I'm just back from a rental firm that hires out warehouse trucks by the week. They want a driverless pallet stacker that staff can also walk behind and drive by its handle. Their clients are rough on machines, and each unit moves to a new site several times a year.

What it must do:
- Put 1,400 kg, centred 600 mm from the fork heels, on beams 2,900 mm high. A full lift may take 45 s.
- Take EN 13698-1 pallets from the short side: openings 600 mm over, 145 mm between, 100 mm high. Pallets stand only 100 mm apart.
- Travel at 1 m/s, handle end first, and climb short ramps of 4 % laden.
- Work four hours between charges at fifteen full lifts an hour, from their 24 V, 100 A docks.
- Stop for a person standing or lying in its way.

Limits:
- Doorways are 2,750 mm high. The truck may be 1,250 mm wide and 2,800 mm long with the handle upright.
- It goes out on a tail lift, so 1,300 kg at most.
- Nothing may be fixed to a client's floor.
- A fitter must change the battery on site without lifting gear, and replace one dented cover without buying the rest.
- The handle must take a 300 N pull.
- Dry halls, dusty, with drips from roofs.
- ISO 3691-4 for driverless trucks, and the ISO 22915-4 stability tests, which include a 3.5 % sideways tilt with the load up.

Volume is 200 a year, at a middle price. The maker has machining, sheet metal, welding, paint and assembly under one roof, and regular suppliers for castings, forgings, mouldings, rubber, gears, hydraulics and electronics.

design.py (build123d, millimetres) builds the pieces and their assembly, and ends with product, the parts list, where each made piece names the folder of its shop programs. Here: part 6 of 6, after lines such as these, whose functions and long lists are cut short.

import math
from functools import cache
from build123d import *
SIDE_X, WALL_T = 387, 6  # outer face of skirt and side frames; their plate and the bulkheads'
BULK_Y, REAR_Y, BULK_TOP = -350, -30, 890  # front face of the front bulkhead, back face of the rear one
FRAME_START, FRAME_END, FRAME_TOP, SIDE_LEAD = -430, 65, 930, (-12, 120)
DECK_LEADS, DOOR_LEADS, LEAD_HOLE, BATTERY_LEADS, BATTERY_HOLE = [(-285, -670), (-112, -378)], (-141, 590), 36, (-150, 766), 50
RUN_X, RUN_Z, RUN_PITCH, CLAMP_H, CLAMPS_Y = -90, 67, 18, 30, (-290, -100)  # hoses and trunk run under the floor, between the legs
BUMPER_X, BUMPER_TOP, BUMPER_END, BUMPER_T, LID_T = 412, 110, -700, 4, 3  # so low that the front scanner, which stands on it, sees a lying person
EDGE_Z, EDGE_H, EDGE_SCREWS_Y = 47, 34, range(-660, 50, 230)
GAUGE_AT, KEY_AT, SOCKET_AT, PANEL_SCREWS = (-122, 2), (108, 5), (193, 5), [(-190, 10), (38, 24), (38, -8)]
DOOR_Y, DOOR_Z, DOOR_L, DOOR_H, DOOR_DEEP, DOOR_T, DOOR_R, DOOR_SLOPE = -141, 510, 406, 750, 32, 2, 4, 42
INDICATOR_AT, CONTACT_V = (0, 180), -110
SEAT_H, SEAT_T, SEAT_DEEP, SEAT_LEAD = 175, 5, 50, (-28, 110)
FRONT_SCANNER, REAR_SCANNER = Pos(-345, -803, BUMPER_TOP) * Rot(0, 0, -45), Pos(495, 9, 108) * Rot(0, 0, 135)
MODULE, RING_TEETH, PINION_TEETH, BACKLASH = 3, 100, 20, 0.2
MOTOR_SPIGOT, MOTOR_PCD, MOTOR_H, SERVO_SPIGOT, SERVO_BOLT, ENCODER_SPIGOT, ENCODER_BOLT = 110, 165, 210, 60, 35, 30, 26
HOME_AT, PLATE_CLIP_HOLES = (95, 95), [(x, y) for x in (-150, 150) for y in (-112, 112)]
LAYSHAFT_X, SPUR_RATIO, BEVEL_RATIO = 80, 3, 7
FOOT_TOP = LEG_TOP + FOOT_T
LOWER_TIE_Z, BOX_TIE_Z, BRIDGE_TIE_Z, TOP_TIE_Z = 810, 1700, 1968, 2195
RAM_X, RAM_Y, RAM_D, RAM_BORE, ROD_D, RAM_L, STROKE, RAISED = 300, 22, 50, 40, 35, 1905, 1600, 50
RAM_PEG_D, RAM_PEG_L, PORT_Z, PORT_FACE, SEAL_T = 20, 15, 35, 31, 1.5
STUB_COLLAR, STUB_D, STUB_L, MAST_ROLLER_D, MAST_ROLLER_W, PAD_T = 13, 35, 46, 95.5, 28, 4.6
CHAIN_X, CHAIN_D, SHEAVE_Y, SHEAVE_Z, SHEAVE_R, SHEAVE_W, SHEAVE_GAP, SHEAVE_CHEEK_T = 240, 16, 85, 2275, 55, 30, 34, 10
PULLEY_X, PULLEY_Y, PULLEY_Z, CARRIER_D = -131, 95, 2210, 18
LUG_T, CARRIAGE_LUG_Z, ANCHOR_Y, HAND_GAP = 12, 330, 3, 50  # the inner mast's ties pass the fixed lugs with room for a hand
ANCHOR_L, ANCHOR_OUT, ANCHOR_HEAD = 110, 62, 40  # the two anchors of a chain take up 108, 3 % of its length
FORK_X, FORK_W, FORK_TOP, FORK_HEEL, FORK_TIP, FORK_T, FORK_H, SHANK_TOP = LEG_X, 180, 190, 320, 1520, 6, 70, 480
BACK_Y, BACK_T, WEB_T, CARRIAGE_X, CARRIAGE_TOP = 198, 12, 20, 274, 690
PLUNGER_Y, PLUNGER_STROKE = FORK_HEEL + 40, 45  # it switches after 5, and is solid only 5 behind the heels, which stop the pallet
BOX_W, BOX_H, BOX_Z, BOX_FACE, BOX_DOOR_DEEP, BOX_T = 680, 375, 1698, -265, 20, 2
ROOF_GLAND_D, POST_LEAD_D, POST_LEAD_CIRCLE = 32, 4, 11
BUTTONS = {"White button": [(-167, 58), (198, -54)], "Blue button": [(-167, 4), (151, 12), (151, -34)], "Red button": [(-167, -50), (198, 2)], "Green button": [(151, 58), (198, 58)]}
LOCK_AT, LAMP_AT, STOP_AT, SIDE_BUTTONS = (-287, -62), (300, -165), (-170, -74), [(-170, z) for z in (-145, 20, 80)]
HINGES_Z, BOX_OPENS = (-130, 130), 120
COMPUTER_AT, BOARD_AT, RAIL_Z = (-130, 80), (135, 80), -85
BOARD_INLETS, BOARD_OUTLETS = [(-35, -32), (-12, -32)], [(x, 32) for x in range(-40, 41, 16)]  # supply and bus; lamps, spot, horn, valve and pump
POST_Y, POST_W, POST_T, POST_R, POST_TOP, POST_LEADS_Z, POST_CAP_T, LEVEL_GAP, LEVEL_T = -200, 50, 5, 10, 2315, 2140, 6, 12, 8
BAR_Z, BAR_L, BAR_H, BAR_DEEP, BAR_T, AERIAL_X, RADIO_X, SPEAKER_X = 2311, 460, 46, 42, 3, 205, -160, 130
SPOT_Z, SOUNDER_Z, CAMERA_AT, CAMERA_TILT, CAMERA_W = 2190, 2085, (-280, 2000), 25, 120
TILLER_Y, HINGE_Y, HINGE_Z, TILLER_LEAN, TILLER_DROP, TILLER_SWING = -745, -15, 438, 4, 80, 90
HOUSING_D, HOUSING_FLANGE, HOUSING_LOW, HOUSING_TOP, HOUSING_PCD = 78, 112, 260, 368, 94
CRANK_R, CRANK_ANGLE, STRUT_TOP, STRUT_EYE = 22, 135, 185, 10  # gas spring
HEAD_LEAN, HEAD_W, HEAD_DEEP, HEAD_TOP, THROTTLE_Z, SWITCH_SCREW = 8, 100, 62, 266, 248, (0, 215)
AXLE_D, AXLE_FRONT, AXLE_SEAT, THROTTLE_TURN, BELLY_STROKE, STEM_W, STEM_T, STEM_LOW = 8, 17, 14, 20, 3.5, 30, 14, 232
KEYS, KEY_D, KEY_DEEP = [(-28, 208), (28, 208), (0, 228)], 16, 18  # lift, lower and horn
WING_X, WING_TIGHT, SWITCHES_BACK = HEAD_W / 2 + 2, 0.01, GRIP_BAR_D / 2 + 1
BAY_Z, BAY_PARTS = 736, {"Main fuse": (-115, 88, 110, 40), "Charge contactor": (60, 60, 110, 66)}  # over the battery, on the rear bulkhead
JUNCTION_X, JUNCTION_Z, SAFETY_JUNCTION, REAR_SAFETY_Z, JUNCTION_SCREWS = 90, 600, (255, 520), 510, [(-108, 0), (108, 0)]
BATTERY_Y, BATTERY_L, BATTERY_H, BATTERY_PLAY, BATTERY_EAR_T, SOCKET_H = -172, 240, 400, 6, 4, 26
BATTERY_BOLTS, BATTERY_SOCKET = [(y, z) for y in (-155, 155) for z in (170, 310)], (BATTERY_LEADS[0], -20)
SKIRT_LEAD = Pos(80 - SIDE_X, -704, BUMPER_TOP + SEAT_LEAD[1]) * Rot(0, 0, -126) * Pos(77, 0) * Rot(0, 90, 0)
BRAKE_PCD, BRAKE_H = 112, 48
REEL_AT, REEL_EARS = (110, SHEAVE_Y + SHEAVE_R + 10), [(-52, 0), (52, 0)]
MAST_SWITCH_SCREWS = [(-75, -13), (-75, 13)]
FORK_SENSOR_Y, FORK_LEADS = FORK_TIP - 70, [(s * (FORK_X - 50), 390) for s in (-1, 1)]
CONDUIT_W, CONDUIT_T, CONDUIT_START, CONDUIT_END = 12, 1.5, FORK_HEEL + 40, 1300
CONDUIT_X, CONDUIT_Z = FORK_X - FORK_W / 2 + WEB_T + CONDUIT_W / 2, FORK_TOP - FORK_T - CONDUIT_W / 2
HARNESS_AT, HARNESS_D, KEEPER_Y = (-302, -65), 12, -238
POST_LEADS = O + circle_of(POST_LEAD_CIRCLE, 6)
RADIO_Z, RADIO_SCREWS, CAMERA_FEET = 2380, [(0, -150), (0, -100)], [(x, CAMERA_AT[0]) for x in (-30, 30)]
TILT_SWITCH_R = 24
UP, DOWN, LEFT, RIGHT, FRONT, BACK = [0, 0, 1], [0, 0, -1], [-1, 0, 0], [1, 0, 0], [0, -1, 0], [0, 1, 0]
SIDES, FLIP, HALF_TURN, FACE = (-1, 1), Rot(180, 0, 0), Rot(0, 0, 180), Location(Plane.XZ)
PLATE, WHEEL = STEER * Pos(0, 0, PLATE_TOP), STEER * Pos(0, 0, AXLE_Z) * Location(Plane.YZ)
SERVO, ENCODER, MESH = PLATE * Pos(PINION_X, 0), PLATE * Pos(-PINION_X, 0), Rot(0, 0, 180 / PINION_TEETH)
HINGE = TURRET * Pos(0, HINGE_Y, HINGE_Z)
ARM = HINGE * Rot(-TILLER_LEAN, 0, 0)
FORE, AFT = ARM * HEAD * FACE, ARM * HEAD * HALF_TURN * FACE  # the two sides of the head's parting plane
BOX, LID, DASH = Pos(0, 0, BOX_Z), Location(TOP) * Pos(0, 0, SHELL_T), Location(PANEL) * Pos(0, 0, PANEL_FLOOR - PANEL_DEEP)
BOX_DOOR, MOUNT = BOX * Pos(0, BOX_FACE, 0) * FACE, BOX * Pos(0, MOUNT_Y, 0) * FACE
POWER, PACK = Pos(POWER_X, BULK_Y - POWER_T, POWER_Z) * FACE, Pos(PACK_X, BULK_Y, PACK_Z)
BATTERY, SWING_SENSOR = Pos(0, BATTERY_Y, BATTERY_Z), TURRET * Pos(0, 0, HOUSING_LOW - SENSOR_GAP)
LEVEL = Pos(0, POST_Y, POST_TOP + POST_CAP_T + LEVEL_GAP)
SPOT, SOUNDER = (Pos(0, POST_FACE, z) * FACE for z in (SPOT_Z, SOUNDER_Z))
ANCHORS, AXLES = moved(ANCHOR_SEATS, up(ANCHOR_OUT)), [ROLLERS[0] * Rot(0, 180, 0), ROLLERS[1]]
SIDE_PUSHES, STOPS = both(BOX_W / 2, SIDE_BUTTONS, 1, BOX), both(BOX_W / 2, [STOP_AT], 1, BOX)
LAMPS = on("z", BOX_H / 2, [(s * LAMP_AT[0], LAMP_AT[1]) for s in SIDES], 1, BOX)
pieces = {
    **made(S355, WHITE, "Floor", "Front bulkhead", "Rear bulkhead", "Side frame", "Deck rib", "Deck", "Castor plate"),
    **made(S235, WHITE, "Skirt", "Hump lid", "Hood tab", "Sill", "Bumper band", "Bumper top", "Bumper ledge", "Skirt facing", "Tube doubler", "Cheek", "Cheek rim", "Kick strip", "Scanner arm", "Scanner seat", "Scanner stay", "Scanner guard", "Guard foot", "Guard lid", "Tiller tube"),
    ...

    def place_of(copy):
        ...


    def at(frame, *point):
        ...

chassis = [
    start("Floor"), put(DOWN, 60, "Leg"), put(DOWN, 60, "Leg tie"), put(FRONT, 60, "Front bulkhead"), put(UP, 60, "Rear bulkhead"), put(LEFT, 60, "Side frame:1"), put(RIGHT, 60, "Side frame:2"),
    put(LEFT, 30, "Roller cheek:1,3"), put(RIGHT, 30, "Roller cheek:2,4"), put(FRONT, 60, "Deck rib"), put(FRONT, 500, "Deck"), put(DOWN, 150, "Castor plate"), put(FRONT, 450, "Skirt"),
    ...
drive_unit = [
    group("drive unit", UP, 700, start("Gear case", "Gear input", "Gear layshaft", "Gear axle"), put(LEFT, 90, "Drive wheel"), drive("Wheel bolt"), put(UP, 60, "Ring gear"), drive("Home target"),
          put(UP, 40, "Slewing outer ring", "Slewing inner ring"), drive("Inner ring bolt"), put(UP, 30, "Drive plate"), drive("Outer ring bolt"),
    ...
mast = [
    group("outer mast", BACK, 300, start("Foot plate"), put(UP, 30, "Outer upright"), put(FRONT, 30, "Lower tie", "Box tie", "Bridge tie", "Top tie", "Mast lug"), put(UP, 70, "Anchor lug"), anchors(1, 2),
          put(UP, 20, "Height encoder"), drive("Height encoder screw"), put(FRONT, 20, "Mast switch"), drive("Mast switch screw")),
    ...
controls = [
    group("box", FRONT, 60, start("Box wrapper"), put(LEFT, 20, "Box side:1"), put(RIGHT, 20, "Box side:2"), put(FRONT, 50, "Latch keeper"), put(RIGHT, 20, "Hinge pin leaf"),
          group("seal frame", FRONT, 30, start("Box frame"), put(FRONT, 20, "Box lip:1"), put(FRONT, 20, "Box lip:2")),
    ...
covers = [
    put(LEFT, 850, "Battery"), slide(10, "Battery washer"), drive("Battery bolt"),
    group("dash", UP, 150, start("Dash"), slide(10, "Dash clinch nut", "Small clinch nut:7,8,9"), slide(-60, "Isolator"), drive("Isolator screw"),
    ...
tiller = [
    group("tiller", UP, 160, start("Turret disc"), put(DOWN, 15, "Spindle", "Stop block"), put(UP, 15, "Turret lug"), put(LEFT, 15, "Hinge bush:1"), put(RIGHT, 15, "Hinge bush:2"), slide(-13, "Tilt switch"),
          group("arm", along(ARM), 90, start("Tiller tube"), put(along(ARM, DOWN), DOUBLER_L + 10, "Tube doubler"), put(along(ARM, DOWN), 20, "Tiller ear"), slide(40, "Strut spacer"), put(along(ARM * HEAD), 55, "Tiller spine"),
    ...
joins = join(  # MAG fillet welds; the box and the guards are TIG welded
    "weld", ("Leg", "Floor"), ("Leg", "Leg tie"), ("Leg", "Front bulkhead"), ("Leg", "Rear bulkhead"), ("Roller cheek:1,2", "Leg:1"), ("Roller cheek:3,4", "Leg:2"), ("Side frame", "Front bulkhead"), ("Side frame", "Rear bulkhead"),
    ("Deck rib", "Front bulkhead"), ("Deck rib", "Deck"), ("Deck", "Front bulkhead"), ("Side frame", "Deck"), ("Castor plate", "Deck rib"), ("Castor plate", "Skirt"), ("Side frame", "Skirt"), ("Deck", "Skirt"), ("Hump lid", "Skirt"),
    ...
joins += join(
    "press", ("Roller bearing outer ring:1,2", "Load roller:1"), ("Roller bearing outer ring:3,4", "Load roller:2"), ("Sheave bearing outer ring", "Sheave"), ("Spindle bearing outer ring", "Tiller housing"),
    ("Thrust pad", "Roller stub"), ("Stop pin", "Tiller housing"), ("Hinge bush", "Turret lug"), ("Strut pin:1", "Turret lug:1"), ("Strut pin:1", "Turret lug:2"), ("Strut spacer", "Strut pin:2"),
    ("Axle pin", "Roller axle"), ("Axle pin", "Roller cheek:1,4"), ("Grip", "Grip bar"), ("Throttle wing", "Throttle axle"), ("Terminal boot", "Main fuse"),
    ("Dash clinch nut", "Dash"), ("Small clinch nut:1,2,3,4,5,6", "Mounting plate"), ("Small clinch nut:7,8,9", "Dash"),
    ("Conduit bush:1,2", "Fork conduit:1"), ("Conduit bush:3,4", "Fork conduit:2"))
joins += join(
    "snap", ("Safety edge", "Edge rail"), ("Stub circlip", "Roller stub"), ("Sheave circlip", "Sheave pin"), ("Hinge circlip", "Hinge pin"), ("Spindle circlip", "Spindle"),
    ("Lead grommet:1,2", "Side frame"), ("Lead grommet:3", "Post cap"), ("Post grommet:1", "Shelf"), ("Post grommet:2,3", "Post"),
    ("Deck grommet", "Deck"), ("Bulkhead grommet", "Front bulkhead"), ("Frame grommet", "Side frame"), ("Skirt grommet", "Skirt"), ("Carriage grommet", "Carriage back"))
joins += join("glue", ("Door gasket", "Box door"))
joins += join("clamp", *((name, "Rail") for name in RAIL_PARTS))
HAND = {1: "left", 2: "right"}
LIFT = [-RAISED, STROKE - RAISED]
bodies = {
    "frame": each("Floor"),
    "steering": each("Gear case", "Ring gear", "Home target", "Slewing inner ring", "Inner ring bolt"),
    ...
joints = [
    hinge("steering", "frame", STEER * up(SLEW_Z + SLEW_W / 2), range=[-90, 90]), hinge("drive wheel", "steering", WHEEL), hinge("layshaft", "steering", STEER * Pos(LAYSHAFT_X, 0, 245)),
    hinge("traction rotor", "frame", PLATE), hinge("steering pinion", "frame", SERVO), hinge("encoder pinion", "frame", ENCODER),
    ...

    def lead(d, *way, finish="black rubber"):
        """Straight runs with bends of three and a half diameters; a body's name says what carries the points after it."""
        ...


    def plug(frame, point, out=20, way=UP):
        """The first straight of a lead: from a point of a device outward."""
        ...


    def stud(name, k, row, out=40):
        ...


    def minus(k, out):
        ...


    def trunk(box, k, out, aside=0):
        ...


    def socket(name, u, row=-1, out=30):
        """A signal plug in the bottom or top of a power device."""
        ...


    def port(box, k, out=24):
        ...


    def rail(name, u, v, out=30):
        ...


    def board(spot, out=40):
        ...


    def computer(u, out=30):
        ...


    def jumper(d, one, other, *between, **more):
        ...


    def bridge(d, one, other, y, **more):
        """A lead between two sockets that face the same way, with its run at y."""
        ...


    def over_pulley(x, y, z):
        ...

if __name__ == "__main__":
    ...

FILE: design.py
    def under_floor(k):
        """The hoses (k is -1 and 1) and the trunk (0) go down through the deck and back under the battery."""
        x, y = DECK_LEADS[1][0] + 7 * k, DECK_LEADS[1][1] + (-4 if k else 8)
        return (x, y, 420), (x, y, 300), (RUN_X + k * RUN_PITCH, DECK_LEADS[1][1] - 6, RUN_Z)

    def through_bulkhead(x):
        """Signal leads pass under the two battery leads."""
        return [(BATTERY_LEADS[0] + x, BULK_Y + y, BATTERY_LEADS[1] - 16) for y in (50, x - 50)]

    def to_door(d, source, spot, deep, **more):
        """The door's leads rise beside the hinges, so that they twist as it opens."""
        x, z = spot[0], BOX_Z + spot[1]
        return lead(d, *source, (280, -150, 1545), (305, -210, 1545), "box door", (305, -232, 1830), (x, -240, 1830), (x, DOOR_RUN, 1795), (x, DOOR_RUN, z), at(BOX_DOOR, *spot, -deep), **more)

    def up_the_post(k, source, *rest):
        """Seven leads go through the seven holes of the roof gland."""
        x, y = POST_LEADS[k]
        return lead(POST_LEAD_D, *source, (x, POST_Y + y, BOX_Z + 120), (x, POST_Y + y, rest[0][2]), *rest, finish="#4f8fa0 rubber" if k == 1 else "black rubber")

    def to_carriage(source, *rest):
        """The fork leads run inside the cable chain."""
        rising = lead(5, *source, (CARRIER_X + 40, 30, 640), (CARRIER_X + 40, CARRIER_Y, 870), (CARRIER_X, CARRIER_Y, 940), (CARRIER_X, CARRIER_Y, 1000))
        falling = lead(5, "carriage", (CARRIER_X, PULLEY_Y + SHEAVE_R, 570), (CARRIER_X, PULLEY_Y + SHEAVE_R, 530), (CARRIER_X + 45, PULLEY_Y + SHEAVE_R, 480), *rest)
        return rising | {"through": [*rising["through"], *over_pulley(CARRIER_X, PULLEY_Y, PULLEY_Z), *falling["through"]]}

    PLUS, PHASE, SIGNAL = {"finish": "red rubber"}, {"finish": "#e07a20 rubber"}, {"finish": "grey rubber"}
    CARRIER_X, CARRIER_Y, DOOR_RUN = PULLEY_X - STUB_COLLAR - MAST_ROLLER_W / 2, ANCHOR_Y + 7, BOX_FACE + 66
    PLUG = BATTERY * Pos(*BATTERY_SOCKET, BATTERY_H + SOCKET_H)
    ISOLATOR, PUMP = place_of("Isolator-1"), place_of("Pump motor-1")
    cables = [
        # Leaf chains BL534, 15.875 pitch; the cable chain; the height encoder's wire
        *({"d": CHAIN_D, "finish": "blackened steel", "through": [["frame", at(ANCHORS[k], 0, 0, ANCHOR_HEAD), UP], *over_pulley(x, SHEAVE_Y, SHEAVE_Z), ["carriage", at(ANCHORS[k + 2], 0, 0, ANCHOR_HEAD), DOWN]]} for k, x in enumerate((-CHAIN_X, CHAIN_X))),
        {"d": CARRIER_D, "finish": "black plastic", "through": [["frame", (CARRIER_X, CARRIER_Y, LOWER_TIE_Z + LUG_T / 2), UP], *over_pulley(CARRIER_X, PULLEY_Y, PULLEY_Z),
                                                                ["carriage", (CARRIER_X, PULLEY_Y + SHEAVE_R, CARRIAGE_LUG_Z + LUG_T / 2), DOWN]]},
        lead(1, (REEL_AT[0] + 25, REEL_AT[1], FOOT_TOP + 92), "carriage", (REEL_AT[0] + 25, REEL_AT[1], CARRIAGE_LUG_Z - LUG_T / 2), finish="stainless steel"),
        # Hoses, 250 bar
        *(lead(12, *plug(place_of(f"Hose fitting-{k + 2}"), (0, 0, 34), 45 + 7 * s), *under_floor(s), (RUN_X + s * RUN_PITCH, RAM_Y, RUN_Z), (RUN_X + s * RUN_PITCH, RAM_Y, FOOT_TOP + PORT_Z), at(place_of(f"Hose fitting-{k}"), 0, 0, 34))
          for k, s in zip(HAND, SIDES)),
        # Power rail; the link from contactor to fuse bar is a flat braid
        jumper(16, plug(PLUG, (13, 0, 0), BAY_Z - 30 - PLUG.position.Z), stud("Main fuse", 0, -1)[:1], **PLUS), jumper(16, plug(PLUG, (-13, 0, 0), 60), minus(2, 100)),
        jumper(16, stud("Main fuse", 0, 1, 394), plug(ISOLATOR, (-20, 0, -68), 70, LEFT), (-30, -470, 845), **PLUS),
        jumper(16, plug(ISOLATOR, (20, 0, -68), 85, FRONT), stud("Contactor", 0, 1, 112), **PLUS), bridge(4, stud("Contactor", 0, -1), stud("Branch fuses", 0, -1), -442, **PLUS),
        jumper(16, minus(1, 70), stud("Branch fuses", 3, -1, 126), *((BATTERY_LEADS[0] - 13, y, BATTERY_LEADS[1]) for y in (-270, -520))),
        bridge(12, stud("Branch fuses", 1, 1), stud("Traction controller", 4, 1), -495, **PLUS), bridge(12, stud("Branch fuses", 3, -1), stud("Traction controller", 3, 1), -470),
        bridge(7, stud("Branch fuses", 2, 1), stud("Steering controller", 2, 1), -470, **PLUS), bridge(7, stud("Branch fuses", 3, 1), stud("Steering controller", 1, 1), -430),
        jumper(12, stud("Branch fuses", 0, 1, 50), plug(PUMP, (16, -112, 100), 50, FRONT), (0, -510, 768), (0, -580, 768), **PLUS),
        jumper(12, stud("Branch fuses", 3, 1, 30), plug(PUMP, (-16, -112, 64), 68, FRONT), (77, -598, 730)),
        # Charge rail, BMS and indicator
        *(lead(10, (SIDE_X + 21, DOOR_Y + 40 * s, DOOR_Z + CONTACT_V + 6), (SIDE_X + 21, DOOR_Y + 40 * s, 440), *((SIDE_X + x, DOOR_LEADS[0] + 6 * s, DOOR_LEADS[1] + z) for x, z in ((21, -80), (21, 0), (-100, 0))),
               *stud("Charge contactor", k, -1, 60 - 10 * s)[::-1], **pole) for k, s, pole in ((0, -1, PLUS), (1, 1, {}))),
        bridge(10, stud("Charge contactor", 0, 1), stud("Main fuse", 1, 1), -145, **PLUS), jumper(10, stud("Charge contactor", 1, 1, 130), minus(0, 156)),
        jumper(4, socket("Charge contactor", 0, out=50), port(2, 0, 34), *through_bulkhead(3), (-140, -397, 662), (171, -416, 662)),
        jumper(4, plug(PLUG, (-38, -10, 0), 60), port(0, 0, 40), *through_bulkhead(-3), (-146, -403, 654), (6, -422, 654), **SIGNAL),
        jumper(4, [(-SIDE_X - 22, DOOR_Y, DOOR_Z + INDICATOR_AT[1] - 17.5), (-SIDE_X - 22, *DOOR_LEADS)], plug(PLUG, (-38, 10, 0), 80), (-300, *DOOR_LEADS), **SIGNAL),
        # Motors, brake and encoders
        *(jumper(10, stud("Traction controller", k + 2, -1, 46), plug(PLATE, (24 * (k - 1), 84, 190), 100 - 14 * k), **PHASE) for k in range(3)),
        jumper(5, port(2, 10, 45), plug(PLATE, (64, 0, MOTOR_H + 30), 45, RIGHT), (120, -460, 530)),
        jumper(5, port(2, 2, 45), plug(PLATE, (26, 0, MOTOR_H + BRAKE_H + 15), 95, RIGHT), (128, -462, 560), **SIGNAL),
        jumper(5, port(2, 4, 45), plug(PLATE, (26, 0, MOTOR_H + BRAKE_H + 22), 102, RIGHT), (135, -455, 575), **SIGNAL),
        jumper(4, port(2, 6), socket("Traction controller", 30), (315, -406, 640), **SIGNAL), jumper(4, port(2, 3), socket("Steering controller", 30), (243, -406, 630), **SIGNAL),
        jumper(5, stud("Traction controller", 1, -1, 80), plug(PLATE, (0, 0, MOTOR_H + BRAKE_H + 26), 50), **SIGNAL),
        jumper(9, stud("Steering controller", 0, -1, 40), plug(SERVO, (0, 30, 200), 50, BACK), **PHASE), jumper(5, stud("Steering controller", 2, -1, 130), plug(SERVO, (0, 0, 262), 40), **SIGNAL),
        jumper(5, port(0, 8), plug(ENCODER, (0, 0, 55), 40), (-90, -410, 560), (-100, -510, 500), **SIGNAL), jumper(4, port(0, 11), plug(PLATE, (*HOME_AT, 16), 60), **SIGNAL),
        bridge(5, port(0, 6), stud("Traction controller", 0, 1), -440, **SIGNAL), bridge(5, port(0, 5), stud("Steering controller", 1, -1), -425, **SIGNAL),
        jumper(5, port(2, 1, 30), socket("Contactor", 10), (195, -412, 645), (-20, -412, 645)),
        # Control rail: to its fuse, through the key switch and into the front junction box's inlet, with its 0 V
        jumper(5, socket("Branch fuses", -32), plug(DASH, (KEY_AT[0] - 5, KEY_AT[1], -42), 25, DOWN), (6, -440, 680), (80, -560, 720), **PLUS),
        jumper(5, plug(DASH, (KEY_AT[0] + 5, KEY_AT[1], -42), 25, DOWN), trunk(0, 2, 20, 3), (125, -560, 720), (133, -440, 658), **PLUS),
        jumper(5, stud("Branch fuses", 3, -1, 40), trunk(0, 2, 20, -3), (127, -434, 658)),
        jumper(5, stud("Contactor", 0, 1, 22), socket("Branch fuses", -32, 1, 36), (-57, -446, 828), **PLUS),
        jumper(4, port(2, 5, 50), plug(place_of("Pressure sensor-1"), (0, 0, 52), 25), (270, -434, 575), (-110, -434, 575), (-120, -558, 620), **SIGNAL),
        jumper(9, trunk(0, 1, SAFETY_JUNCTION[0] - JUNCTION_X - 70), trunk(2, 2, 0)[:1]), jumper(9, trunk(1, 0, 40), trunk(3, 0, 40)),
        jumper(4, port(0, 9, 34), plug(PUMP, (0, -96, 50), 40, DOWN), (-110, -416, 612), (-110, -514, 640)), jumper(4, port(0, 10, 44), plug(PACK, (-95, -112, 0), 40, FRONT), (-100, -426, 604), (-100, -520, 610), (-345, -502, 610)),
        # Dash and tiller
        *(jumper(4, port(0, k, 50), plug(DASH, (*spot, -deep), 20, DOWN), (x, -440, 690), (x, -560, 720), **SIGNAL) for k, spot, deep, x in ((2, GAUGE_AT, 45, 10), (4, SOCKET_AT, 30, 190))),
        lead(6, *port(0, 12, 40), (90, -422, 460), (-90, -422, 450), (-105, -600, 440), (-278, -664, 440), (-278, -664, 185), (-215, TILLER_Y, 185), (0, TILLER_Y, 185), (0, TILLER_Y, 300), "tiller swing", (0, TILLER_Y, 400),
             at(HINGE, 0, 30, -4), "tiller tilt", at(ARM, 20, 16, 70), at(ARM, 20, 16, 300), at(ARM, 0, -12, 400), at(FORE, 0, -55, 10.5), at(FORE, 0, 196, 10.5), **SIGNAL),
        *(lead(2, "tiller tilt", at(AFT, *key, HEAD_DEEP / 2 - KEY_DEEP), at(AFT, *key, -SWITCHES_BACK), **SIGNAL) for key in KEYS[:2]),
        lead(2, "tiller tilt", at(AFT, 0, 221, 16), at(AFT, 0, 199, 16), at(AFT, 27, 199, 16), at(AFT, 27, 199, -SWITCHES_BACK), **SIGNAL),
        jumper(4, port(2, 9, 32), plug(SWING_SENSOR, (0, -HOUSING_D / 2, -10), 20, FRONT), (195, -414, 445), (-95, -414, 435), (-112, -596, 425), (-286, -680, 425), (-286, -680, 230), (-230, -760, 230), (-50, -802, 244), **SIGNAL),
        *(lead(3, *port(2, 11 + k, 30), (243 + 24 * k, -412, 430 - 4 * k), (-90, -412, 425 - 4 * k), (-108, -592, 418 - 4 * k), (-289 + 3 * k, -663, 418 - 4 * k), (-289 + 3 * k, -663, 192 + 4 * k),
               (-215, TILLER_Y + 4, 192 + 4 * k), (3 * s, TILLER_Y + 4, 192 + 4 * k), (3 * s, TILLER_Y + 4, 300), "tiller swing", (3 * s, TILLER_Y + 4, 395),
               *(at(HINGE, 10 * s, TILT_SWITCH_R, z) for z in (-18, -4)), **SIGNAL) for k, s in enumerate(SIDES)),
        # Scanners, safety edge and mast
        jumper(6, port(2, 8, 24), [at(FRONT_SCANNER, SEAT_LEAD[0], -SEAT_T, SEAT_LEAD[1]), at(SKIRT_LEAD, 0, 0, -40)], (171, -406, 465), (-85, -406, 465), (-98, -604, 455), (-293, -676, 455), (-293, -676, SKIRT_LEAD.position.Z), **SIGNAL),
        jumper(6, port(3, 8), plug(REAR_SCANNER, (SEAT_LEAD[0], -SEAT_T, SEAT_LEAD[1]), 70, BACK), (250, 26, 470), (250, -15, 430), (345, -15, 370), (345, *SIDE_LEAD), (465, *SIDE_LEAD), **SIGNAL),
        jumper(4, port(3, 15), [(-BUMPER_X - 15, FRAME_END, EDGE_Z), (-BUMPER_X - 15, FRAME_END + 20, EDGE_Z)], (-60, 26, 480), (-60, -15, 440), (-345, -15, 400), (-345, *SIDE_LEAD), (-BUMPER_X - 15, *SIDE_LEAD), (-BUMPER_X - 15, FRAME_END + 20, SIDE_LEAD[1])),
        jumper(5, port(1, 10), [(REEL_AT[0], REEL_AT[1] - 52, FOOT_TOP + 42), (REEL_AT[0], 45, FOOT_TOP + 42)], **SIGNAL),
        *(to_carriage(port(3, 6 + k), (x, PULLEY_Y + SHEAVE_R + 15, z), (x, FORK_HEEL - 34, z), (s * CONDUIT_X, FORK_HEEL - 34, CONDUIT_Z),
                      (s * CONDUIT_X, CONDUIT_END + 30, CONDUIT_Z), (s * FORK_X, FORK_SENSOR_Y - 60, FORK_TOP - FORK_T - 9), (s * FORK_X, FORK_SENSOR_Y - 12, FORK_TOP - FORK_T - 9)) for k, (s, (x, z)) in enumerate(zip(SIDES, FORK_LEADS))),
        to_carriage(port(1, 5), (0, PULLEY_Y + SHEAVE_R + 20, 400), (0, BACK_Y + 30, 400), at(place_of("Pallet switch-1"), 0, -14, 18)),
        # Trunk; main harness, which is tied to the left ram's barrel
        jumper(HARNESS_D, trunk(0, 0, 45), trunk(1, 1, 60), *under_floor(0), (RUN_X, 5, RUN_Z), (RUN_X, 5, 520)),
        jumper(HARNESS_D, trunk(1, 2, 50), rail("Terminal blocks", 50, 0, 90), (-100, -10, 780), (-100, -12, 900), (-335, -18, 1040), (-335, -18, 1280), (*HARNESS_AT, 1420), (*HARNESS_AT, 1575), (-220, -192, 1575)),
        # Inside the control box
        bridge(5, rail("Terminal blocks", -70, 0), rail("DC converter", 0, -20), -182, **PLUS), bridge(5, rail("DC converter", 0, 20), rail("Terminal blocks", -62, 8), -182, **PLUS),
        bridge(4, rail("Terminal blocks", -10, -8), rail("Safety controller", 30, 0), -198, **PLUS), bridge(4, rail("Terminal blocks", -18, -8), rail("Network switch", 0, -25), -176, **PLUS),
        jumper(4, rail("Terminal blocks", -2, 8, 50), computer(70, 24), (40, -110, 1694), **PLUS),
        *(jumper(d, rail("Terminal blocks", u, 8, 70), computer(v, 22), (80, y, 1704), (COMPUTER_AT[0] + v, y, 1696), **SIGNAL) for d, u, v, y in ((5, 12, -45, -128), (6, 24, -65, -138))),  # CAN; inputs
        jumper(4, rail("Network switch", 0, 25, 20), computer(50), (-92, -158, 1688), **SIGNAL), bridge(4, rail("Safety controller", 25, 25), rail("Network switch", 0, -12), -186, **SIGNAL),
        bridge(5, rail("Terminal blocks", -55, 0), rail("Safety controller", 30, -20), -190, **SIGNAL), bridge(4, rail("Terminal blocks", -25, 0), board(BOARD_INLETS[0]), -125, **PLUS), jumper(4, board(BOARD_INLETS[1], 60), computer(30, 22), **SIGNAL),
        *(bridge(3, rail("Safety controller", 10 * k, -25), board(BOARD_OUTLETS[3 + k]), -180) for k in range(3)),
        *(jumper(3, board(BOARD_OUTLETS[k], 70), plug(LAMPS[k], (0, 0, -24), 20, DOWN)) for k in range(2)),
        *(jumper(4, rail("Safety controller", -20, 15 * s, 20), plug(STOPS[k], (0, 0, -47), 30, DOWN), (s * 215, -186, BOX_Z + STOP_AT[1])) for k, s in enumerate(SIDES)),
        bridge(4, rail("Terminal blocks", 70, -8), rail("Button module", -18, -25), -150, **PLUS), bridge(4, rail("Terminal blocks", 70, 8), rail("Button module", -18, 25), -150, **SIGNAL),
        *(jumper(3, rail("Button module", -8 + 5 * k, 0, 64), plug(button, (0, 0, -42), 30, DOWN)) for k, button in enumerate(SIDE_PUSHES)),
        *(to_door(3, rail("Button module", -12 + 4 * k, -14), spot, 42) for k, spot in enumerate(sum(BUTTONS.values(), []))),
        to_door(5, computer(-20, 24) + [(-150, -150, 1694), (230, -150, 1690)], (60, 30), 34, **SIGNAL), to_door(4, rail("Terminal blocks", 38, -8, 60), (30, 30), 34, **PLUS),
        # Up the post
        up_the_post(0, rail("Network switch", 0, 10, 62), at(LEVEL, 0, 0, LEVEL_T)),
        up_the_post(1, rail("Network switch", 8, 0, 58), (70, POST_Y + 3, 2144), (70, -245, 2060), at(place_of("Camera-1"), 45, 50, 0), at(place_of("Camera-1"), 45, 16, 0)),
        up_the_post(2, board(BOARD_OUTLETS[2], 120), (52, POST_Y + 4, 2137), (52, -245, SPOT_Z), at(SPOT, 25, 0, 14)),
        up_the_post(3, board(BOARD_OUTLETS[3], 126), (-62, POST_Y + 4, 2136), (-62, -250, SOUNDER_Z), at(SOUNDER, -38, 0, 25)),
        up_the_post(4, rail("Network switch", -8, 0, 58), (-90, POST_Y, 2143), (-90, -165, 2300), (RADIO_X + 40, -150, 2340), (RADIO_X + 40, -150, RADIO_Z)),
        up_the_post(5, rail("Safety controller", 0, 20, 28), (MAST_SWITCH_SCREWS[0][0], POST_Y - 4, 2138), (MAST_SWITCH_SCREWS[0][0], REAR_Y - 8, 2138), (MAST_SWITCH_SCREWS[0][0], REAR_Y - 8, TOP_TIE_Z - 20)),
        up_the_post(6, computer(0, 20) + [(-130, -190, 1698)], (SPEAKER_X, POST_Y - 4, 2142), (SPEAKER_X, POST_Y - 4, BAR_Z - BAR_T - 104)),
    ]

    product = {
        "name": "Laser-guided pallet stacker",
        "yearly": 200,
        "pieces": pieces,
        "bodies": bodies,
        "joins": joins,
        "joints": joints,
        "stops": [{"joint": "lift", "at": end, "between": ["Ram rod-1", "Ram barrel-1"]} for end in LIFT]
        + [{"joint": "tiller tilt", "at": end, "between": ["Tiller ear-1", "Strut pin-1"]} for end in (0, TILLER_DROP)]
        + [{"joint": "tiller swing", "at": s * TILLER_SWING, "between": ["Stop block-1", f"Stop pin-{k}"]} for k, s in zip(HAND, SIDES)]
        + [{"joint": "throttle", "at": s * THROTTLE_TURN, "between": ["Throttle wing-1", "Grip bar-1"]} for s in SIDES]
        + [{"joint": "belly button", "at": end, "between": ["Belly pad-1", "Tiller switches-1"]} for end in (-BELLY_STROKE, 0)]
        + [{"joint": "pallet plunger", "at": end, "between": ["Pallet plunger-1", "Pallet switch-1"]} for end in (-PLUNGER_STROKE, 0)]
        + [{"joint": "box door", "at": 0, "between": ["Door latch-1", "Latch keeper-1"]}, {"joint": "box door", "at": BOX_OPENS, "between": ["Hinge eye leaf-1", "Hinge pin leaf-1"]}],
        "loops": [{"between": ["strut", "tiller tilt"], "at": at(ARM, 0, 0, STRUT_TOP), "axis": RIGHT}],
        "couples": [
            {"follows": "layshaft", "drive": "drive wheel", "ratio": -BEVEL_RATIO, "between": ["Gear layshaft-1", "Gear axle-1"], "unit": True},
            {"follows": "traction rotor", "drive": "layshaft", "ratio": -SPUR_RATIO, "between": ["Gear input-1", "Gear layshaft-1"], "unit": True},  # steering also turns the rotor once a turn
            {"follows": "steering pinion", "drive": "steering", "ratio": -RING_TEETH / PINION_TEETH, "between": ["Steering pinion-1", "Ring gear-1"]},
            {"follows": "encoder pinion", "drive": "steering", "ratio": -RING_TEETH / PINION_TEETH, "between": ["Encoder pinion-1", "Ring gear-1"]},
            {"follows": "carriage", "drive": "lift", "ratio": 1, "cable": True}],
        "rolls": {"along": BACK, "driven_by": "drive wheel", "wheels": [["drive wheel", "Drive wheel-1"], *([f"{HAND[k]} {part.lower()}", f"{part}-{k}"] for part in ("Load roller", "Castor wheel") for k in HAND)]},
        "drives": [
            {"joint": "drive wheel", "by": ["Traction stator-1", "Traction rotor-1"], "rated": 150, "peak": 300, "speed": 510, "brake": True, "with": "steering"},  # 8 N m x 21 x 0.9
            {"joint": "steering", "by": ["Steering motor-1", "Steering shaft-1"], "rated": 220, "peak": 450, "speed": 60},  # 1.27 N m x 40 x 5 x 0.87
            {"joint": "lift", "by": ["Ram barrel-1", "Ram rod-1"], "rated": 35100, "peak": 36200, "speed": 45, "brake": True}],  # both rams of 40 push, at 16 and 16.5 MPa less 0.5 in the lines and a tenth for friction, and the check valve is the brake
        "tools": [{"on": "Fork blade-1", "at": [0, FORK_HEEL + 600, FORK_TOP], "payload_kg": 1400}],
        "carries": [{"on": ["Fork blade-1", "Fork blade-2"], "newtons": 13730}],
        "cables": cables,
        "order": sum(chassis + drive_unit + mast + controls + covers + tiller, []),
        "show": [
            {"move": {"lift": -RAISED}, "seconds": 0.6}, {"move": {"drive wheel": -360}, "seconds": 1.2}, {"move": {"lift": 1300}, "seconds": 2}, {"move": {"lift": 100}, "seconds": 1.2},
            {"move": {"drive wheel": 0}, "seconds": 1}, {"move": {"steering": 60, "tiller swing": 60, "tiller tilt": 50}, "seconds": 1}, {"move": {"steering": 0, "tiller swing": 0, "tiller tilt": 0, "lift": 0}, "seconds": 1}],
        "spec": {"grams": 1090000, "volts": 24},
    }
